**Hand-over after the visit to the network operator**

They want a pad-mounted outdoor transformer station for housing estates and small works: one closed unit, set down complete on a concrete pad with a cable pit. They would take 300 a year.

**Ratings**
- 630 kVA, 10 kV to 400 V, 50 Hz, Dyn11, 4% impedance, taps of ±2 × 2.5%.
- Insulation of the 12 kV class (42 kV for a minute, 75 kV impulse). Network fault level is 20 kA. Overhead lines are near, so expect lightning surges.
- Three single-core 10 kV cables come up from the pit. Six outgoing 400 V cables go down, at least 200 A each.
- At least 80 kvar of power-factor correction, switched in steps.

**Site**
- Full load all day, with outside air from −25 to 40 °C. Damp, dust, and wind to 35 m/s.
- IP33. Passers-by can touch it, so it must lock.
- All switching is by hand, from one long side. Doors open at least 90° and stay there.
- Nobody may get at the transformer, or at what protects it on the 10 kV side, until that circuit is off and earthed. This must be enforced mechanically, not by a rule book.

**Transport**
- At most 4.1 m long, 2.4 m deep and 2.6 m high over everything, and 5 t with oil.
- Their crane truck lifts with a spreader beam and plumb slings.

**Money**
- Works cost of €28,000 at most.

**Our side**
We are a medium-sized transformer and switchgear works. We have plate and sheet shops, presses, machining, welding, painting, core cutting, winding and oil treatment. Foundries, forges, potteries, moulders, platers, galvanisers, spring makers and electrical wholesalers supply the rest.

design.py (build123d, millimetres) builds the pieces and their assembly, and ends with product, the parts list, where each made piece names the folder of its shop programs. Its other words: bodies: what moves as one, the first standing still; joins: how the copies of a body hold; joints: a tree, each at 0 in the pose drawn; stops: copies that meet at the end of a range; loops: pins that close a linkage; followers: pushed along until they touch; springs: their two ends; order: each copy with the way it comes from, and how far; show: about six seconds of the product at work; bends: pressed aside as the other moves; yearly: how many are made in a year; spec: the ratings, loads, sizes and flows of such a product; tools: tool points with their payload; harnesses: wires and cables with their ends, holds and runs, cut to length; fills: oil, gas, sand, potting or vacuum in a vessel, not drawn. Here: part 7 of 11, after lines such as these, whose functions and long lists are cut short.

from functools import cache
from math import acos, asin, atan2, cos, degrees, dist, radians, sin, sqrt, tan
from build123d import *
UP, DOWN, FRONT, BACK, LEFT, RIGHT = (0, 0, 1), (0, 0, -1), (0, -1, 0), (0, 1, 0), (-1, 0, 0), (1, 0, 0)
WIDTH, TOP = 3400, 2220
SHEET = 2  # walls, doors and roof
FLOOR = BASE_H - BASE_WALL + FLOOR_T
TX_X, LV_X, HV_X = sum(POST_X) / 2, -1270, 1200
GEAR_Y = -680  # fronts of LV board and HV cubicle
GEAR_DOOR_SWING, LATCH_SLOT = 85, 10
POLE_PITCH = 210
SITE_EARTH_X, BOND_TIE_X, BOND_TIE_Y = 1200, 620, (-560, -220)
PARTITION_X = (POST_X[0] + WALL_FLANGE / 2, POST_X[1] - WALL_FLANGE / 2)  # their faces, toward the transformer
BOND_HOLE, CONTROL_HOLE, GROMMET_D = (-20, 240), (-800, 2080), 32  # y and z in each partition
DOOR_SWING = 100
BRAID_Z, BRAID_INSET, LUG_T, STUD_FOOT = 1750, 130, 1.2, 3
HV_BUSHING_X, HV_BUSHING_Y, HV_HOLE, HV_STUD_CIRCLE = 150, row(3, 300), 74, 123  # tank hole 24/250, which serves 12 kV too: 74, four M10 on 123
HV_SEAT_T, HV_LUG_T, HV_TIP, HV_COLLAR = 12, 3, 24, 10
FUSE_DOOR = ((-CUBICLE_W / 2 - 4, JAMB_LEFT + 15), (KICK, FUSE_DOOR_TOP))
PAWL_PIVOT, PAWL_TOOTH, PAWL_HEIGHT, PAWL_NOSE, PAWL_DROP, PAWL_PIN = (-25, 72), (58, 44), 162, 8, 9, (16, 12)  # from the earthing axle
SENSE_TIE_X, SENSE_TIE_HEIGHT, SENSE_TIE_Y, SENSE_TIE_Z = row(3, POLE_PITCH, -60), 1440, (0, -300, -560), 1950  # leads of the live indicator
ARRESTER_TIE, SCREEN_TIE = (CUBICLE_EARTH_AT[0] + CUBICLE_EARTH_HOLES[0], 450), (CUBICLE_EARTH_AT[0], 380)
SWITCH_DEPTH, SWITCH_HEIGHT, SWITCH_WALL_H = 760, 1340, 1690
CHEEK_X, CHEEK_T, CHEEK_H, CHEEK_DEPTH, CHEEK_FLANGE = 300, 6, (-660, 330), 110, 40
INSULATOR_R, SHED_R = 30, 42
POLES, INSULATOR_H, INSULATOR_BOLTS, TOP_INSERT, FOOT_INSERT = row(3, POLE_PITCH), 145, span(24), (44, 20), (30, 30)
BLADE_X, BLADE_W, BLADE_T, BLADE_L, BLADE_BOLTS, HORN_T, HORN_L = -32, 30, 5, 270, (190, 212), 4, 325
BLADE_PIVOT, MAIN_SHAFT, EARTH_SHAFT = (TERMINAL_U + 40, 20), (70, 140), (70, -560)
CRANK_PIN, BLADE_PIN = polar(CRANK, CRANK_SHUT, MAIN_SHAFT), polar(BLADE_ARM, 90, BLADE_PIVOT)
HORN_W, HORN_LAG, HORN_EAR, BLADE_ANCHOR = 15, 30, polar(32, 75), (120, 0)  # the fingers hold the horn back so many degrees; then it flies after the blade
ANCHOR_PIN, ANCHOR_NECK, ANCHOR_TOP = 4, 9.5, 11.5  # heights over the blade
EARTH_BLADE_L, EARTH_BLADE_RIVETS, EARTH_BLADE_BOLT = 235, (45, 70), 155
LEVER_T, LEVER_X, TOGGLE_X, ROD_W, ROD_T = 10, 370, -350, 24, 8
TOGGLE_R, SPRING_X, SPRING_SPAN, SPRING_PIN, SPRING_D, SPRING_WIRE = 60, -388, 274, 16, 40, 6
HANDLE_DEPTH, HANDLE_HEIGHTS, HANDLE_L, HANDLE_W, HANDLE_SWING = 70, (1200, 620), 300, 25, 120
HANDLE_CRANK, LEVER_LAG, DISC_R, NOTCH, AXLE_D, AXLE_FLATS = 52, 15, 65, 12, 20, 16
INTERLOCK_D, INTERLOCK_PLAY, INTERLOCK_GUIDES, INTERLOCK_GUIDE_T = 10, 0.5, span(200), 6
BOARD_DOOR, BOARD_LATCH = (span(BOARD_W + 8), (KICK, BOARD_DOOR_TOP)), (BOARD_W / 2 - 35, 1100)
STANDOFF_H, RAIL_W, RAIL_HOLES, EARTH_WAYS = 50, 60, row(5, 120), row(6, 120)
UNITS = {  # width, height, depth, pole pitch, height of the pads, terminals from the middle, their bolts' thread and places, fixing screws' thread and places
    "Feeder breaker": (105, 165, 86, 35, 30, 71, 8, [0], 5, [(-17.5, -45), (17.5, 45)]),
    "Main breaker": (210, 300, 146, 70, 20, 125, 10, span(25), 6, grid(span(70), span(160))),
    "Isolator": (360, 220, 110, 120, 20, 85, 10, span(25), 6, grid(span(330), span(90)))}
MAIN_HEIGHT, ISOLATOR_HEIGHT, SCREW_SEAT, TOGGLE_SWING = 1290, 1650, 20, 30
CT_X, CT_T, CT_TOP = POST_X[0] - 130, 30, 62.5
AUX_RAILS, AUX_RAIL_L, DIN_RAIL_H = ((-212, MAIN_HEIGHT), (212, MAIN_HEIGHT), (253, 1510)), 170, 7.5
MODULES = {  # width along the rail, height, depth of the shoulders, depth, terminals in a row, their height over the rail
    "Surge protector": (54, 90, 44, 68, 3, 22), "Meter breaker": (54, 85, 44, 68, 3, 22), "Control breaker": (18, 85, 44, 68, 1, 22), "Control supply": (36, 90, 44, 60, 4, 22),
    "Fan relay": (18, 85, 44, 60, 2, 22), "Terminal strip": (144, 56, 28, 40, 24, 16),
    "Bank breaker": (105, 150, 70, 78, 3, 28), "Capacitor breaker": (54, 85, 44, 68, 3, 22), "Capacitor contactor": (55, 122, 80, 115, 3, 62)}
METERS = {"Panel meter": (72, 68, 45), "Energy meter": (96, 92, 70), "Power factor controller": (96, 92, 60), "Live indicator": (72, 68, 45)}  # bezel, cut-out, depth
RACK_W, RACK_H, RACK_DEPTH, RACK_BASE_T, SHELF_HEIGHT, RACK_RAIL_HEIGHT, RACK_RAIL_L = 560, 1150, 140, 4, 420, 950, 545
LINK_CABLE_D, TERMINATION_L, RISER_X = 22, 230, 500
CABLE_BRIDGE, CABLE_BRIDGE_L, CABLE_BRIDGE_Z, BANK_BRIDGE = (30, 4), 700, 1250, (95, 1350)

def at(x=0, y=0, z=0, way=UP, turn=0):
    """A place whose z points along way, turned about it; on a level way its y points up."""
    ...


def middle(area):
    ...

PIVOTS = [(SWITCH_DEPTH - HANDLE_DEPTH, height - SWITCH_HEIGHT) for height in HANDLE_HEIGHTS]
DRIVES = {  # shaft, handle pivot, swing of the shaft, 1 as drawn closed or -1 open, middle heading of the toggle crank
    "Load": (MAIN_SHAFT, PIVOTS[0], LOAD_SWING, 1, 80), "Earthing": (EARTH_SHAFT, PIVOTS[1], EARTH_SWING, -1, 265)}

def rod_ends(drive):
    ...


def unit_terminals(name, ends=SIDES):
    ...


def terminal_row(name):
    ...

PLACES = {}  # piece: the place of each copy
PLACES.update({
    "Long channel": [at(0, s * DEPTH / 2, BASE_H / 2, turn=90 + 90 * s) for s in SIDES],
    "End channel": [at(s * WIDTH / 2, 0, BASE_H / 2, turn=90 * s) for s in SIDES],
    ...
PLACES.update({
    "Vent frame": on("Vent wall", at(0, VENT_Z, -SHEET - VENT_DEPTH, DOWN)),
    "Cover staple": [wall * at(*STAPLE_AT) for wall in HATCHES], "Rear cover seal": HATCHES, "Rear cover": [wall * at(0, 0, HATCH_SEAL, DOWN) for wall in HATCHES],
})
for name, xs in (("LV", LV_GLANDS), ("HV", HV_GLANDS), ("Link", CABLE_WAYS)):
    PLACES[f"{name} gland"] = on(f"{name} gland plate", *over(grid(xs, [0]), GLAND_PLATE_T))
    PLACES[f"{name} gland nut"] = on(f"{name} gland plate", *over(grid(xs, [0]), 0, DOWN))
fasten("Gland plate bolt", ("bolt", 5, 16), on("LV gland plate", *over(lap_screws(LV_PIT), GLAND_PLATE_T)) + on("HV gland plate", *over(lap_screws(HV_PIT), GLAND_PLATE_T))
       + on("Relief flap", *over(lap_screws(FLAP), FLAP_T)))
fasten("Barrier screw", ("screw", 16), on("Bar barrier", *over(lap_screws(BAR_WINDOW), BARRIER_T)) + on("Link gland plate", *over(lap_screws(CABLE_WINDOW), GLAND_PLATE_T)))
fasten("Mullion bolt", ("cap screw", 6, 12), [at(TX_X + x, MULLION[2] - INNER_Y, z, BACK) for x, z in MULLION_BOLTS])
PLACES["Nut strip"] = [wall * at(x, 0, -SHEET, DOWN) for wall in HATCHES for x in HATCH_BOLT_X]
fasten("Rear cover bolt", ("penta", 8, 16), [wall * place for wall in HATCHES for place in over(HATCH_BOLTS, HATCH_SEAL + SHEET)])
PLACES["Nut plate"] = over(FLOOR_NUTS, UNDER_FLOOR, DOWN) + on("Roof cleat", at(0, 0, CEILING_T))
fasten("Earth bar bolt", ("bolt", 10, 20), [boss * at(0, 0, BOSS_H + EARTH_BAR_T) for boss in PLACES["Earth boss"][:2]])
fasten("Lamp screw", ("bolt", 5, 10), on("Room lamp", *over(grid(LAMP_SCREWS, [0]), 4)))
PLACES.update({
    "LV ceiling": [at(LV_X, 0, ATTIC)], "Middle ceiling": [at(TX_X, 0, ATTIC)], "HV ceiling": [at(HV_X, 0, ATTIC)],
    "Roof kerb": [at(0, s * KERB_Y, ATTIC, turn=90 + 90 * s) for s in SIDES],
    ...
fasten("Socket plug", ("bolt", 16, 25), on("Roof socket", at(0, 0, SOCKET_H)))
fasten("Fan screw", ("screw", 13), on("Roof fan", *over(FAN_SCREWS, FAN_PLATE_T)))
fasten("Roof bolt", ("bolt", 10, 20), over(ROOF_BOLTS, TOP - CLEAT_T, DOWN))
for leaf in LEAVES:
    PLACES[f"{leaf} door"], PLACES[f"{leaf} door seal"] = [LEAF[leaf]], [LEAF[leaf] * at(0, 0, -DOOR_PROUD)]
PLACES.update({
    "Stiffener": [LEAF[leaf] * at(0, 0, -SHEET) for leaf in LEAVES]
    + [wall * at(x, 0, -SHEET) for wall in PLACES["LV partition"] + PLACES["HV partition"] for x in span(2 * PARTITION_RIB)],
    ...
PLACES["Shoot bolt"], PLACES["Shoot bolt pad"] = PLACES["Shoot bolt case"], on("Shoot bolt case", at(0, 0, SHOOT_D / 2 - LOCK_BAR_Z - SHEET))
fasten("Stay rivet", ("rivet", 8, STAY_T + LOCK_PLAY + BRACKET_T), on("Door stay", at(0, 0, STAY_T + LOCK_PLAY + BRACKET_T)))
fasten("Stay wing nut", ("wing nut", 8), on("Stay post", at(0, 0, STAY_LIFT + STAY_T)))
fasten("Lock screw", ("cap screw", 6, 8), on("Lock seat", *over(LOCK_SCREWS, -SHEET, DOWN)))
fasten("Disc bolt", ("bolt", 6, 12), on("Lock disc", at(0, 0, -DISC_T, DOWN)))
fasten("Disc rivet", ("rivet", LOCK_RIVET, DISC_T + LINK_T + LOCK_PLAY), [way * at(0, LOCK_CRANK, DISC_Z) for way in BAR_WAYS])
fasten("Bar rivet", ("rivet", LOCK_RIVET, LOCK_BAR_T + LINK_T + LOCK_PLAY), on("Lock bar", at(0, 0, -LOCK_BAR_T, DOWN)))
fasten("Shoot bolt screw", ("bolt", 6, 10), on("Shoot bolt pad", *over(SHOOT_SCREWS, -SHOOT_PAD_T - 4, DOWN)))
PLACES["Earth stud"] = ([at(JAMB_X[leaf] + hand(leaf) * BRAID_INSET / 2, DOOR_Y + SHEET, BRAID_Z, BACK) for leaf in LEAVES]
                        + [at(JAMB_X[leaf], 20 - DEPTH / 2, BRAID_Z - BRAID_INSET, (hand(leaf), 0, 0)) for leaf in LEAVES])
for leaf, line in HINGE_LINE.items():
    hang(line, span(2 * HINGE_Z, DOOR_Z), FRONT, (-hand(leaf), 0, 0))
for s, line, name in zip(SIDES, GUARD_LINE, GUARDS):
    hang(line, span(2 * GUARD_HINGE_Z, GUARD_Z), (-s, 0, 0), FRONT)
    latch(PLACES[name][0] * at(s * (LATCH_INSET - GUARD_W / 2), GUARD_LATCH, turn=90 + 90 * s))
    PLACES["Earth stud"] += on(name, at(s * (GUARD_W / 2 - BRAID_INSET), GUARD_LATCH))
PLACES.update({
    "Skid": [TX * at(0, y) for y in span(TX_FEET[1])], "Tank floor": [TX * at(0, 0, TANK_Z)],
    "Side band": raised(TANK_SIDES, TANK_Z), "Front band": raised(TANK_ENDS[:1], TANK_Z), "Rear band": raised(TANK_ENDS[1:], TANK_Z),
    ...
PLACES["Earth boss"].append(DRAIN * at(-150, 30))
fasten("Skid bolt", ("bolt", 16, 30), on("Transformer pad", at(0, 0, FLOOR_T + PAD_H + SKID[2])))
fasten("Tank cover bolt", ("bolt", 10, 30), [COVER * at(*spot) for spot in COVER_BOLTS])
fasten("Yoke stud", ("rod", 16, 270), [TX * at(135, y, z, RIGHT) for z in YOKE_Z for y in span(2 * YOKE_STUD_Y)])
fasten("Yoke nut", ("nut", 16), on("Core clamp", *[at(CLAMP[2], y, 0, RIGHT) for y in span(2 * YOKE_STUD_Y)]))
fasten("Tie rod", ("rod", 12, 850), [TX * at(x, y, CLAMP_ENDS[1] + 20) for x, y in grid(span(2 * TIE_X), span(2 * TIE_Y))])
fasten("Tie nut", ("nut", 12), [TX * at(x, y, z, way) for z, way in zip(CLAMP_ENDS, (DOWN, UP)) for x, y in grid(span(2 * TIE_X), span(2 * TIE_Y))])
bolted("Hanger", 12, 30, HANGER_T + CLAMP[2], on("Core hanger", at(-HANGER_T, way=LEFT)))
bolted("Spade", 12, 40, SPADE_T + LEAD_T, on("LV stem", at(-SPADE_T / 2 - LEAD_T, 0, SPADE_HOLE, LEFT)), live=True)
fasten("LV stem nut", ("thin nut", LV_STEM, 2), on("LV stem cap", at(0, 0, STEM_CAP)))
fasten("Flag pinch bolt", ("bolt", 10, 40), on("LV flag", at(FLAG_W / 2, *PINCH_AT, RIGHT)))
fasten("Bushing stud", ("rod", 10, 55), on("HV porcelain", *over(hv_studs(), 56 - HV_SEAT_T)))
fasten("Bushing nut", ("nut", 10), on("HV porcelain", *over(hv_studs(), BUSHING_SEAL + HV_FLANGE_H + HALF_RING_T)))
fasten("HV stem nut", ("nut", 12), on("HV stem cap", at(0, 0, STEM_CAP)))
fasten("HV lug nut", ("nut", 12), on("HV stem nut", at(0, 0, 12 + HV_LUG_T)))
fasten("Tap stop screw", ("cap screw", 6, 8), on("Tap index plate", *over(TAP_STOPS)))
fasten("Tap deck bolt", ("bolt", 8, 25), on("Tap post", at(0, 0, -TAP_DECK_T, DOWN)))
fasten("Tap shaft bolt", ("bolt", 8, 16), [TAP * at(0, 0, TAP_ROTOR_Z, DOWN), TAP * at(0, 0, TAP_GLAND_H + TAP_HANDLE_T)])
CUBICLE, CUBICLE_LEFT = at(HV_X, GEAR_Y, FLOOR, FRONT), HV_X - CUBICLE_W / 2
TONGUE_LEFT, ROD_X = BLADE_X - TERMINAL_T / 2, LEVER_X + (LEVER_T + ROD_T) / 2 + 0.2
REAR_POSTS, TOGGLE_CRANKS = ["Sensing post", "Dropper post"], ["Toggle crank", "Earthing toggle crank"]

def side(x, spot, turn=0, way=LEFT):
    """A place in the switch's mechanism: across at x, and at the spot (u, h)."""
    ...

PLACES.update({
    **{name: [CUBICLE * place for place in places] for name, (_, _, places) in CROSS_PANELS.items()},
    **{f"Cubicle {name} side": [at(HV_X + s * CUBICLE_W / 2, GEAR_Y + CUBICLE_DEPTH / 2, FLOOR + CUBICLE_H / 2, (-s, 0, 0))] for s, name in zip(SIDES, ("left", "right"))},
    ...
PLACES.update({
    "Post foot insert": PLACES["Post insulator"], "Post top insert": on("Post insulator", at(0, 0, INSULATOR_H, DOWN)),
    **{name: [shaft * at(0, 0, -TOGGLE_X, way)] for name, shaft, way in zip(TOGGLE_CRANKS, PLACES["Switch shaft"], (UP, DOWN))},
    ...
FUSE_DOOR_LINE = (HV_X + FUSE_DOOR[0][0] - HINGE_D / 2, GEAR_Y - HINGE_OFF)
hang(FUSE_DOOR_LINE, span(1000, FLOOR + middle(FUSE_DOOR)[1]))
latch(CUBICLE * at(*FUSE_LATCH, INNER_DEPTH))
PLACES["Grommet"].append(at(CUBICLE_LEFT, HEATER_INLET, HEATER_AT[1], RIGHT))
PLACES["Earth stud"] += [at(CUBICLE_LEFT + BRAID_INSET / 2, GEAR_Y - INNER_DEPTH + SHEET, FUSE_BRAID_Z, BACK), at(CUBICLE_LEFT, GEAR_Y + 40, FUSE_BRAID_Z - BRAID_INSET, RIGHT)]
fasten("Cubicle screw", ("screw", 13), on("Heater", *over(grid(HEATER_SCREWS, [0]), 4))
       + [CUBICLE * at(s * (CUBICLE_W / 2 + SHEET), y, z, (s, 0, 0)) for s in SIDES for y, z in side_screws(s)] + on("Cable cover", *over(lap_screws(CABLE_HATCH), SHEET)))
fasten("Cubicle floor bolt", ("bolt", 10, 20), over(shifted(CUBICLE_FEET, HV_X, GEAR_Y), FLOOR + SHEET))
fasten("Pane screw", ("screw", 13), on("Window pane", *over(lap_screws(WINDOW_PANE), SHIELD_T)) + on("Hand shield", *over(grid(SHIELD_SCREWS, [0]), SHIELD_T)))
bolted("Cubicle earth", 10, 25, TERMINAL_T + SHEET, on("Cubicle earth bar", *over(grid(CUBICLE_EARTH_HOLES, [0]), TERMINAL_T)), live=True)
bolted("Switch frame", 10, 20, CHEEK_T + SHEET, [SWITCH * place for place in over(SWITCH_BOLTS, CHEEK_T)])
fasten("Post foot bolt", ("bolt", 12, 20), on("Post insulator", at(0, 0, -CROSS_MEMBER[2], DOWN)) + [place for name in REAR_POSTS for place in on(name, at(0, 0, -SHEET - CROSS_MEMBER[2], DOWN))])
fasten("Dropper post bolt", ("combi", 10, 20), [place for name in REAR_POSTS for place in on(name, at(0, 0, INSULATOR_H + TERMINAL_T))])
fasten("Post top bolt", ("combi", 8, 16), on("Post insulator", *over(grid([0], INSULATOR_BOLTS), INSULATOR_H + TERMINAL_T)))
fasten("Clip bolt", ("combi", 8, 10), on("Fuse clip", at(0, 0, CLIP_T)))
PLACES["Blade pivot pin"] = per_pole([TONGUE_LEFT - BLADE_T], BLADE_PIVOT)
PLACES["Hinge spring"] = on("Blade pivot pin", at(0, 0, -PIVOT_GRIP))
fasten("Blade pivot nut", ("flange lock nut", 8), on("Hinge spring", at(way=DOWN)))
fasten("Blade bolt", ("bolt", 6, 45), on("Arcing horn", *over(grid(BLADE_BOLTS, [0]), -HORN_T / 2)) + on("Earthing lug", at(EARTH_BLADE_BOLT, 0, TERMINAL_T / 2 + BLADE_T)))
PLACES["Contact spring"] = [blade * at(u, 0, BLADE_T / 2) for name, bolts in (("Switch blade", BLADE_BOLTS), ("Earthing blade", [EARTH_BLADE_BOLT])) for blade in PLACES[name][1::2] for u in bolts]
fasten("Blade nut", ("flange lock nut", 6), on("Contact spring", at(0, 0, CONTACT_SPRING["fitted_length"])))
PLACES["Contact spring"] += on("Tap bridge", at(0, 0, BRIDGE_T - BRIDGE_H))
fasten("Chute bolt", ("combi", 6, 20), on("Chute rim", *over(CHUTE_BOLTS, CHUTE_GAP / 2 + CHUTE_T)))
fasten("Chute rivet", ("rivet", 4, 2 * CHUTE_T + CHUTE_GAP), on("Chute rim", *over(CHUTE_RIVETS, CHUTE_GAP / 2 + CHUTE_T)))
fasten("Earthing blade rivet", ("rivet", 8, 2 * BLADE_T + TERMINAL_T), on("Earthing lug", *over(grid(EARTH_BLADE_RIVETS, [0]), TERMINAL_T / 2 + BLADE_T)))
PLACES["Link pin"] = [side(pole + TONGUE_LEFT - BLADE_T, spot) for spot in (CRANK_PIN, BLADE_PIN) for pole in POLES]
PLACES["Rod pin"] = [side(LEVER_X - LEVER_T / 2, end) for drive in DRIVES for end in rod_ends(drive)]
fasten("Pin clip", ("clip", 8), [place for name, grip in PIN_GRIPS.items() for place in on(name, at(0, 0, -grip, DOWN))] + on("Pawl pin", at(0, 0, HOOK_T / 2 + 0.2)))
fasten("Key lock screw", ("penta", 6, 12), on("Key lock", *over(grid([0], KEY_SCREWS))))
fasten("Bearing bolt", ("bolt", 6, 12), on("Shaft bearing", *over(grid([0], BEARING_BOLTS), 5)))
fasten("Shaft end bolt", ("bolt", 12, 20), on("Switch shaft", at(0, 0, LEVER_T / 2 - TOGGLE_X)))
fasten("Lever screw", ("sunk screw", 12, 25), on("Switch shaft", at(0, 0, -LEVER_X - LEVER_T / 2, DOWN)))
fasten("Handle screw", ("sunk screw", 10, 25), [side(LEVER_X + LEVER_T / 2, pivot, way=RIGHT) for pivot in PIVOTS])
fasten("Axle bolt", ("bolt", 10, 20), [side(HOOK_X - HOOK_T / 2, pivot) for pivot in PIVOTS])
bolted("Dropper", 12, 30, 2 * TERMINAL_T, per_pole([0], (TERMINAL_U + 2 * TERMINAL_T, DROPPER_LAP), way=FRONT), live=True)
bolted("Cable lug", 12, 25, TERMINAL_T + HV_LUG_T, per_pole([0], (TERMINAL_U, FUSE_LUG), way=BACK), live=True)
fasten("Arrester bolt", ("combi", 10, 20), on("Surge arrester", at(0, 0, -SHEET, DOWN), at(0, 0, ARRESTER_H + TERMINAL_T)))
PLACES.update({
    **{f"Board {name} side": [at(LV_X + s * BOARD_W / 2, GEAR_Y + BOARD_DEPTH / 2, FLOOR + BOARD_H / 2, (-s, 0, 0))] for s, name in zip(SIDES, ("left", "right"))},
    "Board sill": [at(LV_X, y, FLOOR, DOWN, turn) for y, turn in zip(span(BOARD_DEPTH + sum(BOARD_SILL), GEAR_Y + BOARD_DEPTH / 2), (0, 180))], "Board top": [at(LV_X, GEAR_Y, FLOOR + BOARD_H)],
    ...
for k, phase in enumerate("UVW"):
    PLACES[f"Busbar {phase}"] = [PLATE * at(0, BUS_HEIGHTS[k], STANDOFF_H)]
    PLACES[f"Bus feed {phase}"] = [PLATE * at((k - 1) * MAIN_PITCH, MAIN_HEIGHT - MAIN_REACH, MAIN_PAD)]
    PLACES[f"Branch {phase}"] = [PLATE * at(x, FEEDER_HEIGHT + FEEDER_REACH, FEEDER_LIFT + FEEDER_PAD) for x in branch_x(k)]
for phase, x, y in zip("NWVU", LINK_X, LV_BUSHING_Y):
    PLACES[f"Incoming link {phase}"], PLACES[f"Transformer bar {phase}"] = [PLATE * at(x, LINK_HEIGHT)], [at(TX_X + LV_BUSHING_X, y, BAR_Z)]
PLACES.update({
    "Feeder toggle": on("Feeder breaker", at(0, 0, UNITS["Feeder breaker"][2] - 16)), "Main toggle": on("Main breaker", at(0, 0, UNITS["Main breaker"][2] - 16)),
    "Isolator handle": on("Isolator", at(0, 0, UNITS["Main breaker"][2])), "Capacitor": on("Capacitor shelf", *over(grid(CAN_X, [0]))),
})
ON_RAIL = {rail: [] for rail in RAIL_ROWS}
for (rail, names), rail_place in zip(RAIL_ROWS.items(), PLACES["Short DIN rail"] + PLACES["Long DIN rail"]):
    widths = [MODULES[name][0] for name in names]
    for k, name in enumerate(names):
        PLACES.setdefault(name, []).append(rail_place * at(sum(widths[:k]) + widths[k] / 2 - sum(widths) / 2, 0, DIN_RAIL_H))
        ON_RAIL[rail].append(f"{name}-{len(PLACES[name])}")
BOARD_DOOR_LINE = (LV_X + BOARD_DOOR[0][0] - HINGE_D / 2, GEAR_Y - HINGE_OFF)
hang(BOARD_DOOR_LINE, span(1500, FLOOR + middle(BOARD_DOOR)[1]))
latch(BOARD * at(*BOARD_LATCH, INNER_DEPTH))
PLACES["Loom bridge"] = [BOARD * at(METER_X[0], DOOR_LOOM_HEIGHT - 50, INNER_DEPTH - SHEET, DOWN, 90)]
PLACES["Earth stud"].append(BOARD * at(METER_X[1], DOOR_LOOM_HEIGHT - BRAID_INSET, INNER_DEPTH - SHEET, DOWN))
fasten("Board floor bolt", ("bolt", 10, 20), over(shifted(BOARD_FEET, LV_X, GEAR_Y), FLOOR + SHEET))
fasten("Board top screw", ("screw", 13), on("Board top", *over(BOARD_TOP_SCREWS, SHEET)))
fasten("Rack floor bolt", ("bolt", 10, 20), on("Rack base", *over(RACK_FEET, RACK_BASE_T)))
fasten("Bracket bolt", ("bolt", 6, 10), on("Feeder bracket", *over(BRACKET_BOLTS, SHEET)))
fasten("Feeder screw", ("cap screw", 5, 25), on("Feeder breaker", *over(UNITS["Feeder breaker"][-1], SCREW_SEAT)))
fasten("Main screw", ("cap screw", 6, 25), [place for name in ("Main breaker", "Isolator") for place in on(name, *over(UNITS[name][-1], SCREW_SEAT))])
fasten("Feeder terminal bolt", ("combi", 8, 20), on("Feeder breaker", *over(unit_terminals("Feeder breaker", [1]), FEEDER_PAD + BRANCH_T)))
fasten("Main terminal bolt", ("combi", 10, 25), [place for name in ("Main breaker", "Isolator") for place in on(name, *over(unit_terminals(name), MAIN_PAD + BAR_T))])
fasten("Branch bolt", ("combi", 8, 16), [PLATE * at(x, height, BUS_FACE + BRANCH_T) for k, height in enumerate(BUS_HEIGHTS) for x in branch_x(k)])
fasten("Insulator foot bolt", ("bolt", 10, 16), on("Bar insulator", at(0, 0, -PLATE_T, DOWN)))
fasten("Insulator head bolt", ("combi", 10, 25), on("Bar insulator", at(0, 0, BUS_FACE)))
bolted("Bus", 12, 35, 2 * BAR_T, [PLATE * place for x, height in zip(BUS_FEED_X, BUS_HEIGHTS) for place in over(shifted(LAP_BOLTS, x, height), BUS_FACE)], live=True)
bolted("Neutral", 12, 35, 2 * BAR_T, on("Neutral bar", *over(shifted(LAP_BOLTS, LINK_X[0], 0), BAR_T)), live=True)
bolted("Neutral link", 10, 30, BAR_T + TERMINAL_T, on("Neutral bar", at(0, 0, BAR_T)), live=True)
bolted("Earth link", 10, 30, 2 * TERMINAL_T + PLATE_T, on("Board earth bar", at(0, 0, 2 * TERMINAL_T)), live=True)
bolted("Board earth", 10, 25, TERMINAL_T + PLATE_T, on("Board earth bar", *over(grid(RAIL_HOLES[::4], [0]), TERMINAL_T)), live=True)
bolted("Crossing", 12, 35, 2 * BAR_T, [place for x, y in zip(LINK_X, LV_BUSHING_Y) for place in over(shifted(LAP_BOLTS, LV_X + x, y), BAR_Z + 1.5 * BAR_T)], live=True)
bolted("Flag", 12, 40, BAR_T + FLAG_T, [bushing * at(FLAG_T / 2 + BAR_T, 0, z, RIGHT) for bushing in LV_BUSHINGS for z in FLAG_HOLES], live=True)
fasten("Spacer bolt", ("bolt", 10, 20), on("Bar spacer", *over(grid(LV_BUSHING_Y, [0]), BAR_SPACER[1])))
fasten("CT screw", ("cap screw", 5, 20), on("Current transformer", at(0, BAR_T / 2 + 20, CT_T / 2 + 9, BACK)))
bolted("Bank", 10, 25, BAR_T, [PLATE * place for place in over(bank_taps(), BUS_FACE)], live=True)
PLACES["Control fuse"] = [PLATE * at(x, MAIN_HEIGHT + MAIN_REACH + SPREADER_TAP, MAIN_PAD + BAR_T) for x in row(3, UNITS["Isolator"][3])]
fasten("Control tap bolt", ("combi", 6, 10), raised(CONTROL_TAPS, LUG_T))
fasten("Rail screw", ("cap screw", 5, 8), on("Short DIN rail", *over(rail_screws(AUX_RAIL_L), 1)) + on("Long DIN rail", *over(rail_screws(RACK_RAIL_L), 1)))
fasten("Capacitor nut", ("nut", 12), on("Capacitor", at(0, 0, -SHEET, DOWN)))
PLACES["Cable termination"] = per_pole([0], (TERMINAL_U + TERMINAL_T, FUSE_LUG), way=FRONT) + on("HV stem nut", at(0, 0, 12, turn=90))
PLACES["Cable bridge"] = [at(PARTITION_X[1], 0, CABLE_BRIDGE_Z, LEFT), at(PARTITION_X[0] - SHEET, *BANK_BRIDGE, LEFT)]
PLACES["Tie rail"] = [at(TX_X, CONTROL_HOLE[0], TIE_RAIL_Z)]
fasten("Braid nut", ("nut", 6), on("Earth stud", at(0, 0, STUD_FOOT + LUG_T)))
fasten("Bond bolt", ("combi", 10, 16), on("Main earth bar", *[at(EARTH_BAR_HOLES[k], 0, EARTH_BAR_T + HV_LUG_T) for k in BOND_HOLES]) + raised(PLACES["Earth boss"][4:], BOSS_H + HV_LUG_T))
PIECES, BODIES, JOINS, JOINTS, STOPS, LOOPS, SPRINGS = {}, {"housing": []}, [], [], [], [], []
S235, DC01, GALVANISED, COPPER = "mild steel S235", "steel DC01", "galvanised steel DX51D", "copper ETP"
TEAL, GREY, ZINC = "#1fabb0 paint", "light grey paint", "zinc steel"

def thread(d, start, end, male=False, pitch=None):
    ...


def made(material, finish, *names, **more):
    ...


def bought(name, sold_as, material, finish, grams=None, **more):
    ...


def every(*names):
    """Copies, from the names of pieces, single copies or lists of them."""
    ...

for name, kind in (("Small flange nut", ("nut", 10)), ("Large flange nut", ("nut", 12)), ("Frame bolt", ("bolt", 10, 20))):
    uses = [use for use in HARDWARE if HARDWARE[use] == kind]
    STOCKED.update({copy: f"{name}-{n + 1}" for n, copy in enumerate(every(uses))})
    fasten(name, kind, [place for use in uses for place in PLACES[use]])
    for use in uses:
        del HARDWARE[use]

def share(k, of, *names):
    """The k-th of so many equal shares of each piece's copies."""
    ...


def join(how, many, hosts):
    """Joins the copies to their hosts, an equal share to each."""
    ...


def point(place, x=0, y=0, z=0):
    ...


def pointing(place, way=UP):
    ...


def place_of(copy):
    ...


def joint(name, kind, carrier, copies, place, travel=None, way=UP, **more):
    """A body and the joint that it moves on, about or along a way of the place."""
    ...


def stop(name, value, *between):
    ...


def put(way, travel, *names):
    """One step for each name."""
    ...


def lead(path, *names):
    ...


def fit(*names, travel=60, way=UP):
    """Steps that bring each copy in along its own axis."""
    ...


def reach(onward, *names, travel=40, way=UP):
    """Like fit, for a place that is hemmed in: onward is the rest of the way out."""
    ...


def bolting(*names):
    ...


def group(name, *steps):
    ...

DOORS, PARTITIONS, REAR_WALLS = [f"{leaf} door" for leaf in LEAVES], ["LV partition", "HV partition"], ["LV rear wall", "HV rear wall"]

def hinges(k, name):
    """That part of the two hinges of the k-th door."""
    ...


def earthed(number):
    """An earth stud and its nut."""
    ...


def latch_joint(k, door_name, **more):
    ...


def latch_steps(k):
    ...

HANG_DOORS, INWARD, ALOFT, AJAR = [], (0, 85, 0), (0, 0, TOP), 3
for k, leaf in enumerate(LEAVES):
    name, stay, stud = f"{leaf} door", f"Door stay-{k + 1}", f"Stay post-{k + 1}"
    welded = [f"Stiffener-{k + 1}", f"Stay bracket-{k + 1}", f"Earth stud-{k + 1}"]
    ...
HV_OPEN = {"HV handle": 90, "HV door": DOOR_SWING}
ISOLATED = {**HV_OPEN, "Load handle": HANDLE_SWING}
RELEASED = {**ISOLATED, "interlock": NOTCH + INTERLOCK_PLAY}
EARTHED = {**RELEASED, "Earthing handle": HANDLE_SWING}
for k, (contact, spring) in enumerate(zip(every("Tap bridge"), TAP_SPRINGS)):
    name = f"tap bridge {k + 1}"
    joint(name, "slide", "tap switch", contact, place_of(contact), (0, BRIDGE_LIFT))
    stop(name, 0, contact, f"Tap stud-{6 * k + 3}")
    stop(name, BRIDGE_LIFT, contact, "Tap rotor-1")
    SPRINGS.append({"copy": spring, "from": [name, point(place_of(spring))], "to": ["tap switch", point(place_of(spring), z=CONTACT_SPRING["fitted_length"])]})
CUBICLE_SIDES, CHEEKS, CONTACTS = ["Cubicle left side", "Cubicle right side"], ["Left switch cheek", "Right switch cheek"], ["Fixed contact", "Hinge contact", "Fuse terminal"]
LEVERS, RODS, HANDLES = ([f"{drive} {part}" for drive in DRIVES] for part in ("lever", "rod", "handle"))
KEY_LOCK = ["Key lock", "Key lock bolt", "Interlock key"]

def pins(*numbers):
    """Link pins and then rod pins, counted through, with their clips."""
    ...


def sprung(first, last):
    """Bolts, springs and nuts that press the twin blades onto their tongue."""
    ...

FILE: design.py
for k, (drive, (shaft, pivot, swing, sense, _)) in enumerate(DRIVES.items()):
    handle, rod, switch, way = f"{drive} handle", f"{drive} rod", f"{drive} shaft", (0, 0, -sense)
    carried = [["Switch crank", pins(1, 2, 3)], ["Earthing lug", "Earthing blade", "Earthing blade rivet", "Earthing spacer", sprung(6, 9)]][k]
    joint(handle, "hinge", "housing", [handle, share(k, 2, "Handle axle", "Handle knob", "Handle brake", "Axle bolt", "Handle screw"), ("Axle collar", "Door hook")[k], pins(7 + 2 * k)], side(LEVER_X, pivot), (0, HANDLE_SWING), way,
          after=(HV_OPEN, RELEASED)[k], holds_by=share(k, 2, "Handle brake", "Axle tube"))
    joint(rod, "hinge", handle, rod, PLACES[rod][0])
    joint(switch, "hinge", "housing", [share(k, 2, "Switch shaft", "Toggle pin", "Shaft end bolt", "Lever screw"), TOGGLE_CRANKS[k], f"{drive} lever", pins(8 + 2 * k), carried], side(0, shaft), None, way)
    LOOPS.append({"between": [rod, switch], "at": point(side(ROD_X, rod_ends(drive)[1])), "axis": list(LEFT)})
    for value in (0, HANDLE_SWING):
        stop(handle, value, f"{handle}-1", "Cubicle jamb-1")
    spring = PLACES["Toggle spring"][k]
    SPRINGS.append({"copy": f"Toggle spring-{k + 1}", "from": ["housing", point(spring)], "to": [switch, point(spring, z=SPRING_SPAN - SPRING_PIN)]})
for k, pole in enumerate(POLES):
    blade, link, horn = (f"{name} {k + 1}" for name in ("blade", "push link", "horn"))
    joint(blade, "hinge", "housing", [share(k, 3, "Switch blade", "Blade spacer", "Blade anchor pin", "Horn spring", "Blade pivot pin", "Hinge spring", "Blade pivot nut"), sprung(2 * k, 2 * k + 2), pins(4 + k)], side(pole + BLADE_X, BLADE_PIVOT), None, DOWN)
    joint(link, "hinge", "Load shaft", f"Push link-{k + 1}", PLACES["Push link"][k])
    LOOPS.append({"between": [link, blade], "at": point(side(pole + BLADE_X, BLADE_PIN)), "axis": list(LEFT)})
    joint(horn, "hinge", blade, share(k, 3, "Arcing horn", "Horn anchor pin"), PLACES["Arcing horn"][k], (0, HORN_LAG), after=ISOLATED)
    for value in (0, HORN_LAG):
        stop(horn, value, f"Arcing horn-{k + 1}", f"Link pin-{4 + k}")
    spring = PLACES["Horn spring"][k]
    SPRINGS.append({"copy": f"Horn spring-{k + 1}", "from": [blade, point(spring)], "to": [horn, point(spring, z=dist(HORN_EAR, BLADE_ANCHOR) - ANCHOR_PIN)]})
joint("interlock", "slide", "housing", ["Interlock bar", "Interlock knob"], PLACES["Interlock bar"][0], (0, NOTCH + INTERLOCK_PLAY), after=ISOLATED, holds_by="hand")
stop("interlock", 0, "Interlock bar-1", "Earthing handle-1")
stop("interlock", NOTCH + INTERLOCK_PLAY, "Interlock bar-1", "Load handle-1")
joint("Fuse door", "hinge", "housing", ["Fuse door", "Door tongue", hinges(6, "Hinge socket"), earthed(11)], at(*FUSE_DOOR_LINE, FLOOR + middle(FUSE_DOOR)[1]), (0, GEAR_DOOR_SWING), DOWN,
      after={**EARTHED, "Fuse door latch": 90})
latch_joint(2, "Fuse door")
joint("door pawl", "hinge", "housing", "Door pawl", PLACES["Door pawl"][0], (0, PAWL_DROP), DOWN, after={**EARTHED, "Fuse door latch": 90, "Fuse door": GEAR_DOOR_SWING})
stop("door pawl", PAWL_DROP, "Door pawl-1", "Door hook-1")
joint("key", "hinge", "housing", "Interlock key", PLACES["Key lock"][0], (0, 90), DOWN, after=EARTHED, holds_by=["Key lock-1", "Interlock key-1"])
joint("key bolt", "slide", "housing", "Key lock bolt", PLACES["Key lock bolt"][0], (0, NOTCH), after=EARTHED, holds_by=["Key lock-1", "Key lock bolt-1"])


def post_steps(n):
    """An insulator is cast round its inserts, and then set up."""
    return group(f"post {n}", fit(f"Post insulator-{n}", f"Post foot insert-{n}", f"Post top insert-{n}", way=DOWN)) + put(FRONT, 200, f"@post {n}")


BUILD_SWITCH = group(
    "switch",
    put(LEFT, 100, CHEEKS[1], "Switch cross member", CHEEKS[0], "Spring anchor", "Shaft stop"),
    group("load shaft", put(LEFT, 800, "Switch shaft-1", "Switch crank")), group("earthing shaft", put(LEFT, 800, "Switch shaft-2", "Earthing lug"), put(DOWN, 100, "Earthing blade", "Earthing spacer"), fit("Earthing blade rivet", *sprung(6, 9))),
    put(FRONT, 200, "@load shaft", "@earthing shaft"), fit("Shaft bearing", "Bearing bolt", "Stop buffer", travel=100), put(RIGHT, 50, LEVERS),
    *[group(f"toggle {k + 1}", put(LEFT, 50, crank, f"Toggle pin-{k + 1}")) + put(LEFT, 100, f"@toggle {k + 1}") for k, crank in enumerate(TOGGLE_CRANKS)], fit("Shaft end bolt", "Lever screw"),
    *map(post_steps, range(1, 10)), fit(every("Post foot bolt")[:9], travel=150), put(FRONT, 100, CONTACTS, "Post top bolt", "Fuse clip", "Clip bolt"), fit("Cable lug bolt", every("Cable termination")[:3], "Cable lug nut"),
    put(FRONT, 350, "Push link"),
    *[group(f"chute {k + 1}", put(LEFT, 40, f"Chute cheek-{2 * k + 2}", f"Arcing finger-{2 * k + 1}", share(k, 3, "Chute rim", "Arcing contact"), f"Arcing finger-{2 * k + 2}",
                                  f"Chute cheek-{2 * k + 1}", share(k, 3, "Chute rivet")))
      + group(f"blade {k + 1}", put(LEFT, 40, f"Switch blade-{2 * k + 2}", f"Blade spacer-{k + 1}", f"Switch blade-{2 * k + 1}", *share(k, 3, "Arcing horn", "Horn anchor pin", "Blade anchor pin")), fit(*sprung(2 * k, 2 * k + 2)))
      + put(FRONT, 250, f"@blade {k + 1}") + put(UP, 250, f"@chute {k + 1}") for k in range(3)],
    fit("Chute bolt"), fit("Blade pivot pin"), put(RIGHT, 60, "Hinge spring", "Blade pivot nut"), reach([(0, -400, 0)], "Link pin", every("Rod pin")[1::2], travel=36), fit(every("Pin clip")[:6], travel=25, way=LEFT),
    lead([(-20, 0, 0), (0, -400, 0)], "Horn spring"), put(LEFT, 100, "Toggle spring"))
SIDEWAYS, PAST_JAMB = [(0, 150, 0), (400, 0, 0)], [(14, 0, 0), (0, 50, 0), (200, 0, 0)]  # out through the open right side
IN_HEATER, IN_CASING = every("Cubicle screw")[:2], every("Cubicle screw")[2:]
BUILD_CUBICLE = group(
    "cubicle",
    group("left side", put(FRONT, 50, CUBICLE_SIDES[0], hinges(6, "Hinge pin")), fit(*earthed(12), "Grommet-5")), put(RIGHT, 200, "@left side", ["Cubicle sill", "Switch wall", "Arrester rail"]),
    fit("Heater", IN_HEATER, "Cubicle earth bar"), bolting("Cubicle earth"), BUILD_SWITCH, put(FRONT, 900, "@switch"), bolting("Switch frame"),
    fit(REAR_POSTS), reach([(POLE_PITCH / 2, 0, 0), (0, -700, 0)], every("Post foot bolt")[9:], travel=150), put(FRONT, 200, "HV fuse"),
    put(UP, 1300, "Surge arrester", "Dropper bar"), fit("Dropper post bolt", "Arrester bolt"), bolting("Dropper"),
    group("front",
          put(BACK, 150, "Cubicle jamb", "Jamb liner", "Interlock guide"), put(LEFT, 200, "Axle tube", "Pawl pin", "Cubicle front"), put(BACK, 150, "Handle brake"),
          *[group(f"{drive} handle", put(LEFT, 40, f"{drive} handle", f"Rod pin-{2 * k + 1}")) for k, drive in enumerate(DRIVES)],
          put(pointing(side(0, PIVOTS[1], -HANDLE_SWING / 2), LEFT), 2 * HANDLE_L, "@Earthing handle"), put(UP, 1400, "Interlock bar"),
          [{**put(BACK, 2 * HANDLE_L, "@Load handle")[0], "turn": {"at": point(side(LEVER_X, PIVOTS[0])), "axis": list(RIGHT), "angle": HANDLE_SWING / 2}}],
          fit("Handle axle", "Handle screw", travel=150), put(BACK, 150, KEY_LOCK[:2]), fit("Interlock knob", "Interlock key", "Key lock screw", travel=100),
          fit("Handle knob", "Axle collar", "Axle bolt-1", "Door pawl"), fit("Pin clip-11", travel=25, way=LEFT), fit("Window pane", "Hand shield", "Pane screw", "Live indicator")),
    put(FRONT, 600, "@front"), put(RIGHT, 200, RODS[0]), lead(PAST_JAMB, RODS[1]),
    reach(PAST_JAMB[2:], every("Pin clip")[6:8], travel=14, way=LEFT), reach(PAST_JAMB, every("Pin clip")[8:10], travel=14, way=LEFT),
    group("Fuse door", put(BACK, 100, "Fuse door", "Door tongue", *earthed(11)), put(LEFT, 40, hinges(6, "Hinge socket")), latch_steps(2)),
    lead([(0, 0, 26), (0, -200, 0)], "@Fuse door"), lead([(0, 5, 0), (-40, 0, 0), *SIDEWAYS], "Latch cam-3"), lead(SIDEWAYS, "Latch bolt-3"),
    reach([(0, 0, -200), *SIDEWAYS], "Door hook", "Axle bolt-2"),
    put(UP, 100, "Cubicle top"), put(BACK, 100, "Cubicle back", "Cable cover"), put(RIGHT, 100, CUBICLE_SIDES[1]), fit(IN_CASING))
SET_CUBICLE = BUILD_CUBICLE + put(UP, TOP, "@cubicle", every("Cubicle floor bolt")[1::2]) + reach([(0, -12, 0), ALOFT], every("Cubicle floor bolt")[::2], travel=22)
SET_CUBICLE += put(UP, 700, every("Cable termination")[3:], "HV lug nut") + fit("Bond bolt")


# ---- LV board and capacitor bank
BOARD_SIDES = ["Board left side", "Board right side"]
BUSBARS, BUS_FEEDS, BRANCHES = ([f"{name} {phase}" for phase in "UVW"] for name in ("Busbar", "Bus feed", "Branch"))
INCOMING_LINKS, TRANSFORMER_BARS = ([f"{name} {phase}" for phase in "NWVU"] for name in ("Incoming link", "Transformer bar"))
made(DC01, GREY, *BOARD_SIDES, "Board sill", "Board rail", "Mounting plate", "Board door", "Loom bridge", "Capacitor rack", "Capacitor shelf")
made(S235, GREY, "Rack base")
made(GALVANISED, ZINC, "Feeder bracket", "Board top")
made(COPPER, "copper", *BUSBARS, *BUS_FEEDS, *BRANCHES, *INCOMING_LINKS, *TRANSFORMER_BARS, "Outer spreader", "Middle spreader", "Neutral bar", "Neutral earth link", "Board earth bar")

for name, moving, sold_as, grams in (("Feeder breaker", "Feeder toggle", "moulded-case breaker 3-pole 250 A 400 V 36 kA, with toggle", 1900),
                                     ("Main breaker", "Main toggle", "moulded-case breaker 3-pole 1000 A 400 V 50 kA, with shunt trip 24 V", 14000),
                                     ("Isolator", "Isolator handle", "switch-disconnector 3-pole 1250 A 400 V, with rotary handle", 9500)):
    pad, bolt = UNITS[name][4], UNITS[name][6]
    bought(name, sold_as, "BMC", "dark grey plastic", grams, threads=[thread(bolt, (x, y, pad), (x, y, pad - 17)) for x, y in unit_terminals(name)])
    bought(moving, sold_as, "PA6-GF30 V0", "red plastic")
    for k, (case, grip) in enumerate(zip(every(name), every(moving))):
        travel, way = ((0, 90), UP) if name == "Isolator" else ((0, TOGGLE_SWING), RIGHT)
        joint(f"feeder {k + 1}" if name == "Feeder breaker" else name, "hinge", "housing", grip, place_of(grip), travel, way, holds_by=[case, grip])
bought("Bar insulator", "busbar insulator 50 high M10", "BMC with brass inserts", "red plastic", 155, threads=[thread(10, STANDOFF_H, STANDOFF_H - 17.5), thread(10, 0, 17.5)])
bought("Flexible connector", "flexible connector, tinned copper braid 60 x 10, 1000 A, 270 long, pressed ends", COPPER, "silver", 1300)
bought("Control fuse", "bar-mounted fuse holder with stud M6 and link 14 x 51, gG 32 A 500 V 120 kA", "PA6-GF30 V0", "black plastic", 70, threads=[thread(6, 0, -8, True)])
bought("Current transformer", "current transformer 1000/5 with bar clamp, window 60.5 x 10.5", "PC V0", "black plastic", 550, threads=[thread(5, (0, 20, CT_T / 2 + 9), (0, 12, CT_T / 2 + 9))])
bought("Panel meter", "moving-iron panel meter 72 x 72, 5 A or 500 V", "PC V0", "black plastic", 150)
bought("Energy meter", "energy meter 96 x 96, 400 V, 5 A inputs", "PC V0", "black plastic", 350)
bought("Power factor controller", "power factor controller 96 x 96, 4 steps, 400 V", "PC V0", "black plastic", 350)
bought("Capacitor", "power capacitor 3-phase 30 kvar 450 V, 116 x 245", "aluminium", "aluminium", 2700, threads=[thread(12, 0, -16, True)])
bought("Short DIN rail", f"DIN rail 35 x 7.5, slotted, {AUX_RAIL_L} long", "steel", ZINC)
bought("Long DIN rail", f"DIN rail 35 x 7.5, slotted, {RACK_RAIL_L} long", "steel", ZINC)
for name, sold_as, grams in (("Surge protector", "surge protector type 2 3-pole 40 kA 400 V, fused, twin terminals", 420), ("Meter breaker", "circuit breaker 3-pole C6 400 V", 330), ("Control breaker", "circuit breaker 1-pole C6 230 V", 110),
                             ("Control supply", "rail power supply 24 V 1 A 24 W", 130), ("Fan relay", "rail relay 230 V 16 A, coil 24 V", 90),
                             ("Terminal strip", "rail terminal strip 24 x 4 mm2 32 A, twin terminals, with bridges", 280),
                             ("Bank breaker", "current-limiting moulded-case breaker 3-pole 200 A 400 V 36 kA, rail foot, in 120 mm2, out 4 x 16 mm2", 1700), ("Capacitor breaker", "circuit breaker 3-pole D63 400 V", 360),
                             ("Capacitor contactor", "capacitor contactor 3-pole 30 kvar, coil 230 V", 950)):
    bought(name, sold_as, "PA6-GF30 V0", "light grey plastic", grams)

for name in BOARD_SIDES:
    join("weld", ["Board sill", "Board rail", "Mounting plate"], name)
for many, hosts in ((hinges(7, "Hinge pin"), BOARD_SIDES[0]), ([hinges(7, "Hinge socket"), "Earth stud-13", "Loom bridge"], "Board door"), (["Rack base", "Capacitor shelf"], "Capacitor rack")):
    join("weld", many, hosts)
INSTRUMENTS = ["Panel meter", "Energy meter", "Power factor controller"]
join("snap", INSTRUMENTS, "Board door")
join("solder", "Flexible connector", TRANSFORMER_BARS)  # brazed laps
for rail, devices in ON_RAIL.items():
    join("snap", devices, rail)
joint("Board door", "hinge", "housing", ["Board door", INSTRUMENTS, hinges(7, "Hinge socket"), earthed(13), "Loom bridge"], at(*BOARD_DOOR_LINE, FLOOR + middle(BOARD_DOOR)[1]), (0, GEAR_DOOR_SWING), DOWN,
      after={"LV handle": 90, "LV door": DOOR_SWING, "Board door latch": 90})
latch_joint(3, "Board door")


def rail_steps(k):
    rail, devices = list(ON_RAIL.items())[k]
    return put(pointing(place_of(rail)), 200, rail, share(k, len(ON_RAIL), "Rail screw"), *devices)


OVER_THE_TOP = [(0, 0, 500), (0, 50, 0), (0, 0, 600)]
BUILD_BOARD = group(
    "board",
    put(RIGHT, 100, BOARD_SIDES[0], ["Board sill", "Board rail", "Mounting plate"], BOARD_SIDES[1]), put(FRONT, 50, hinges(7, "Hinge pin")),
    fit("Bar insulator", "Insulator foot bolt", travel=250), put(FRONT, 200, "Plate grommet", "Feeder bracket", "Bracket bolt", *[share(k, 6, "Feeder breaker", "Feeder toggle") for k in range(6)]),
    put(FRONT, 200, "Feeder screw", ["Main breaker", "Main toggle"], ["Isolator", "Isolator handle"], "Main screw"),
    *[group(f"bus {k + 1}", put(FRONT, 50, BUS_FEEDS[k], BUSBARS[k]), fit(share(k, 3, "Bus bolt", "Bank bolt"), share(k, 3, "Bus nut", "Bank nut"))) + put(FRONT, 200, f"@bus {k + 1}") for k in (2, 1, 0)],
    put(FRONT, 200, every("Insulator head bolt")[:6], BRANCHES, "Branch bolt", "Feeder terminal bolt", ["Outer spreader", "Middle spreader"]), put(UP, 1700, INCOMING_LINKS),
    put(FRONT, 250, "Main terminal bolt", "Board earth bar", "Neutral earth link", "Neutral bar", "Neutral bolt", "Neutral link bolt"), fit(every("Insulator head bolt")[6:], travel=250),
    reach([(0, 0, 70), (0, 200, 0)], "Neutral nut", "Neutral link nut", travel=17), bolting("Earth link", "Board earth"), *map(rail_steps, range(3)), fit("Control fuse", "Control tap bolt"),
    group("Board door", put(LEFT, 40, "Board door", hinges(7, "Hinge socket")), put(FRONT, 100, INSTRUMENTS), fit(*earthed(13), "Loom bridge"), latch_steps(3)),
    lead([(0, 0, 26), (0, -200, 0)], "@Board door"), lead([(0, 5, 0), (-20, 0, 0), *OVER_THE_TOP], "Latch cam-4"), reach(OVER_THE_TOP, "Latch bolt-4", travel=14), fit("Board top", "Board top screw"))
BUILD_RACK = group("rack", put(UP, 100, "Rack base", "Capacitor rack"), put(BACK, 200, "Capacitor shelf"), fit("Capacitor", "Capacitor nut"), rail_steps(3))
SET_BOARD = ([step for k, bar in enumerate(TRANSFORMER_BARS) for step in group(bar, put(RIGHT, 40, bar, f"Flexible connector-{k + 1}")) + lead([(620, 0, 0), (0, 0, 900)], f"@{bar}")]
             + bolting("Flag") + fit("Bar spacer", "Spacer bolt") + lead([(-480, 0, 0), (0, 0, 400)], "Current transformer") + fit("CT screw", travel=300)
             + BUILD_BOARD + put(UP, TOP, "@board") + fit("Crossing bolt", travel=300) + reach([(0, 600, 0), ALOFT], "Crossing nut", travel=25)
             + reach([(0, -12, 0), ALOFT], every("Board floor bolt")[::2], travel=22) + reach([(0, 800, 0), ALOFT], every("Board floor bolt")[1::2], travel=60)
             + BUILD_RACK + put(UP, TOP, "@rack") + reach([(0, 160, 0), ALOFT], every("Rack floor bolt")[::2]) + reach([(0, 80, 0), ALOFT], every("Rack floor bolt")[1::2]))


# ---- Wiring
# 10 kV, 36.4 A: site cables, dropper bars with arresters, load switch, fuses, three link cables, bushings, delta and tap leads.
# 400 V, 909 A: bushings, flexible connectors, bars, isolator, main breaker, busbars, six feeders of 250 A.
# 400 V, 137 A: busbars, bank cables, bank breaker 200 A, and for each of four steps a breaker D63, a contactor and a capacitor.
# 400/230 V, 3 A, from three 32 A fuses on the bars between isolator and main breaker: surge protector; meter breaker C6 to voltmeter, energy meter,
#   power factor controller and the contactors' coils; control breakers C6 to the three lamps, to heater and fans, and to the 24 V supply.
# 24 V, 0.5 A: the thermometer's 60 C contact pulls the fan relay, its 95 C contact the main breaker's shunt trip. A loss of supply trips nothing.
#   The guards need no circuit: they open only with the key that the shut earthing switch frees.
# 5 A: each current transformer feeds its ammeter and the energy meter, L1 also the controller; their common return is earthed once.
# Earth: the main bar takes the site's conductor and bonds tank, LV board and HV cubicle with 120 mm2; leads earth arresters, core and, at the
#   cubicle, the link cables' screens; braids bond all doors and the earthing switch, which lies behind the fuses.
made(S235, TEAL, "Cable bridge", "Tie rail")
bought("Cable termination", "indoor cable termination 12 kV 35 mm2 with lug M12 and screen tail", COPPER, "#a5382a plastic", 180)
join("weld", "Cable bridge", PARTITIONS[::-1])
join("weld", PARTITIONS, "Tie rail")
HARNESSES = []
CUT_LENGTHS = {  # the free lengths of each harness, run by run
    "Link cable U": [455, 1145, 420], "Link cable V": [650, 1060, 420], "Link cable W": [885, 1020, 420],
    "Indicator leads": [105, 220, 220, 585, 310, 270, 455, 105, 105], "LV door braid": [380], "Left door braid": [380, 280],
    "Right door braid": [380, 280], "HV door braid": [380], "Fuse door braid": [225], "Tank bond": [300], "Board bond": [680, 342, 905],
    "Cubicle bond": [680, 342, 950], "Earthing braid": [630], "Arrester earth": [585, 475, 465, 195], "Line lead W": [170, 267],
    "Delta lead W": [214, 136], "Tap leads W": [472, 311], "Line lead V": [119, 267], "Delta lead V": [214, 136], "Tap leads V": [112, 443, 418],
    "Line lead U": [170, 267], "Delta lead U": [221, 390, 136], "Tap leads U": [112, 390, 632, 418], "Core earth": [210], "Surge lead L1": [209],
    "Surge lead L2": [300], "Surge lead L3": [398], "Control feed": [115, 73, 78, 68, 71], "Screen earth": [595, 405, 325, 125],
    "Board loom": [175, 125, 105, 105, 90, 395, 170, 75, 42, 355, 235, 250, 250, 180, 290, 160, 75, 120, 210, 155, 90, 105, 95, 100, 90, 145, 65, 80, 85,
                   85, 80, 130, 85, 85, 115, 85, 85, 90, 100, 80, 100],
    "Field cables": [115, 160, 470, 275, 275, 275, 275, 275, 230, 260, 155, 155, 365, 255, 415, 610, 115, 115, 115, 150, 125, 115, 120, 115,
                     785, 490, 100, 305, 460, 100, 390, 310, 230, 395, 310, 230, 305, 385, 385, 385, 385, 395, 205, 205, 205, 80, 80, 80, 80],
    "Bank cables": [830, 880, 955, 310, 450], "Step feeds": [175, 115, 115, 125, 145, 145, 145], "Step 1 links": [114], "Step 1 leads": [215],
    "Step 2 links": [114], "Step 2 leads": [205], "Step 3 links": [114], "Step 3 leads": [195], "Step 4 links": [114], "Step 4 leads": [190],
}


def harness(name, ends, holds, runs, trunks=(), cover="spiral", dressed=False, **more):
    """A run names ends and holds in turn, with the points that the fitter leads it through; trunks are the runs under the cover."""
    lengths, laid = iter(CUT_LENGTHS[name]), []
    for run in (*trunks, *runs):
        via = [entry for stage in run[:-1] for entry in ([stage, next(lengths)] if isinstance(stage, str) else [list(stage)])]
        laid.append({"via": via + [run[-1]], "dressed": dressed, **({"cover": cover} if run in trunks else {})})
    HARNESSES.append({"name": name, "ends": ends, "holds": holds, "runs": laid, **more})


def wire(name, net, size, amps, a, b, *via, holds=None, **more):
    harness(name, {"a": a, "b": b}, holds or {}, [("a", *via, "b")], wires=[[net, "a.1", "b.1", size, amps]], **more)


def chain(net, size, amps, *contacts):
    return [[net, a, b, size, amps] for a, b in zip(contacts, contacts[1:])]


def cable(kind, d, start, end, *cores):
    return {"kind": kind, "d": d, "from": start, "to": end, "cores": [[net, str(a), str(b), colour, amps] for net, a, b, colour, amps in cores]}


def ring(copy, size, place, out):
    """A ring terminal on the face at a place, whose z is the stud's axis."""
    return {"on": copy, "by": f"ring M{size}", "at": point(place), "out": list(out), "row": pointing(place)}


def stud_ring(number, out=DOWN):
    return ring(f"Earth stud-{number}", 6, PLACES["Earth stud"][number - 1] * at(0, 0, STUD_FOOT), out)


def outlet(copy, spot, out, by="ferrule", along=RIGHT, **more):
    """Where wires leave a bought unit, in its own frame."""
    place = place_of(copy)
    return {"on": copy, "by": by, "at": point(place, *spot), "out": pointing(place, out), "row": pointing(place, along), **more}


def terminals(copy, level, first=1, last=None):
    """The upper (1) or lower (-1) terminals of a device on a rail, numbered from its left."""
    name = copy.rpartition("-")[0]
    xs, y, z = terminal_row(name)[first - 1:last], level * MODULES[name][1] / 2, MODULES[name][5]
    return outlet(copy, (sum(xs) / len(xs), y, z), (0, level, 0), pins={str(first + n): point(place_of(copy), x, y, z) for n, x in enumerate(xs)})


def tie(copy, spot, along):
    return {"tie": copy, "at": list(spot), "along": list(along)}


def mount(copy, spot, along):
    """A self-adhesive tie mount."""
    return {"by": "glue", "on": copy, "at": list(spot), "along": list(along)}


# HV cables: fine-stranded and rubber-insulated, for bends of six diameters
for k, phase in enumerate("UVW"):
    harness(f"Link cable {phase}",
            {end: {"on": host, "drawn": f"Cable termination-{n + 1}", "by": "mould", "at": point(lug, 0, -TERMINATION_L, HV_LUG_T / 2), "out": pointing(lug, FRONT), "fitted_in_place": True}
             for end, host, n in (("fuse", f"Fuse terminal-{k + 1}", k), ("bushing", f"HV stem-{3 - k}", 5 - k)) for lug in [PLACES["Cable termination"][n]]},
            {"gland": {"by": f"Link gland-{k + 1}", "at": point(PLACES["Link gland"][k], z=12), "along": list(LEFT)}, "tie": tie("Cable bridge-1", (RISER_X, HV_BUSHING_Y[2 - k], CABLE_BRIDGE_Z), UP)},
            [("fuse", "gland", "tie", "bushing")], after="Cable termination-6",
            cables=[cable("1x35 screened flexible EPR cable 12 kV", LINK_CABLE_D, "fuse", "bushing", (f"HV {phase}", 1, 1, "red", 36.4))])

WALL_BACK = GEAR_Y + SWITCH_DEPTH + SHEET
harness("Indicator leads",
        {"indicator": outlet("Live indicator-1", (0, 0, -METERS["Live indicator"][2]), DOWN, pitch=6),
         **{f"post {n}": outlet(f"Sensing post-{n}", (0, INSULATOR_R, 7), BACK, "lead") for n in (1, 2, 3)}},
        {**{f"wall {n + 1}": tie("Switch wall-1", (HV_X + x, WALL_BACK + 4, FLOOR + SENSE_TIE_HEIGHT), LEFT) for n, x in enumerate(SENSE_TIE_X)},
         **{f"side {n + 1}": tie("Cubicle left side-1", (CUBICLE_LEFT + 4, y, SENSE_TIE_Z), FRONT) for n, y in enumerate(SENSE_TIE_Y)}},
        [("post 3", "wall 3", "wall 2", "wall 1", (CUBICLE_LEFT + 20, WALL_BACK + 50, FLOOR + SWITCH_WALL_H), "side 1", "side 2", "side 3", "indicator"), ("post 2", "wall 2"), ("post 1", "wall 1")],
        after="@front",
        cables=[cable("2x0.25 screened cable", 3.6, f"post {n}", "indicator", (f"sense {n}", 1, 2 * n - 1, "white", 0), ("PE", 2, 2 * n, "green-yellow", 0)) for n in (1, 2, 3)])

# Earthing
BRAID, BOND = "6 mm2 green-yellow flex", "120 mm2 green-yellow flex"
for name, numbers in (("LV door", (1, 5)), ("Left door", (2, 6, 9)), ("Right door", (3, 7, 10)), ("HV door", (4, 8)), ("Fuse door", (11, 12))):  # the middle two go on to the guards
    studs = {f"stud {n}": stud_ring(n) for n in numbers}
    harness(f"{name} braid", studs, {}, list(zip(studs, list(studs)[1:])), wires=chain("PE", BRAID, 0, *[f"{stud}.1" for stud in studs]))
BOND_ENDS = [ring(bolt, 10, place_of(bolt) * at(0, 0, -HV_LUG_T), out) for bolt, out in zip(every("Bond bolt"), (BACK, BACK, BACK, DOWN))]
wire("Tank bond", "PE", BOND, 0, BOND_ENDS[1], BOND_ENDS[3])
for s, name, start, end in ((-1, "Board", BOND_ENDS[0], ring("Board earth bolt-2", 10, PLACES["Board earth nut"][1], LEFT)),
                            (1, "Cubicle", BOND_ENDS[2], ring("Cubicle earth bolt-1", 10, PLACES["Cubicle earth bolt"][0], LEFT))):
    wire(f"{name} bond", "PE", BOND, 0, start, {**end, "fitted_in_place": True}, "tie 1", "tie 2", *[(PARTITION_X[s > 0] + s * x, *BOND_HOLE) for x in (-20, 0, 80)],
         holds={f"tie {n + 1}": tie("Middle floor-1", (TX_X + s * BOND_TIE_X, y, FLOOR + 10), BACK) for n, y in enumerate(BOND_TIE_Y)})
wire("Earthing braid", "PE", "35 mm2 green-yellow flex", 0, outlet("Earthing blade-6", (EARTH_BLADE_RIVETS[0], BLADE_W / 2, 0), BACK, "weld"),
     ring("Cubicle earth bolt-3", 10, PLACES["Cubicle earth bolt"][2], UP), point(side(CHEEK_X - 60, (35, EARTH_SHAFT[1] - 110))), point(side(CHEEK_X, (50, EARTH_SHAFT[1] - 300))))
ARRESTER_FEET = {f"arrester {k + 1}": ring(bolt, 10, place_of(bolt), RIGHT if POLES[k] < ARRESTER_TIE[0] else LEFT) for k, bolt in enumerate(every("Arrester bolt")[::2])}
harness("Arrester earth", {**ARRESTER_FEET, "bar": ring("Cubicle earth bolt-1", 10, PLACES["Cubicle earth nut"][0], UP)},
        {"tie": tie("Switch wall-1", (HV_X + ARRESTER_TIE[0], WALL_BACK + 8, FLOOR + ARRESTER_TIE[1]), DOWN)}, [(foot, "tie") for foot in ARRESTER_FEET] + [("tie", "bar")],
        wires=[["PE", f"{foot}.1", "bar.1", "16 mm2 green-yellow flex", 0] for foot in ARRESTER_FEET])
SCREEN_TAILS = {f"screen {n}": outlet(f"Cable termination-{n}", (0, 15 - TERMINATION_L, HV_LUG_T / 2 - 15), DOWN, "solder") for n in (1, 2, 3)}
harness("Screen earth", {**SCREEN_TAILS, "bar": ring("Cubicle earth bolt-2", 10, PLACES["Cubicle earth bolt"][1], UP)},
        {"tie": tie("Switch wall-1", (HV_X + SCREEN_TIE[0], WALL_BACK - SHEET - 8, FLOOR + SCREEN_TIE[1]), DOWN)}, [(tail, "tie") for tail in SCREEN_TAILS] + [("tie", "bar")],
        wires=[["PE", f"{tail}.1", "bar.1", "16 mm2 green-yellow flex", 0] for tail in SCREEN_TAILS], after="Cable termination-6")
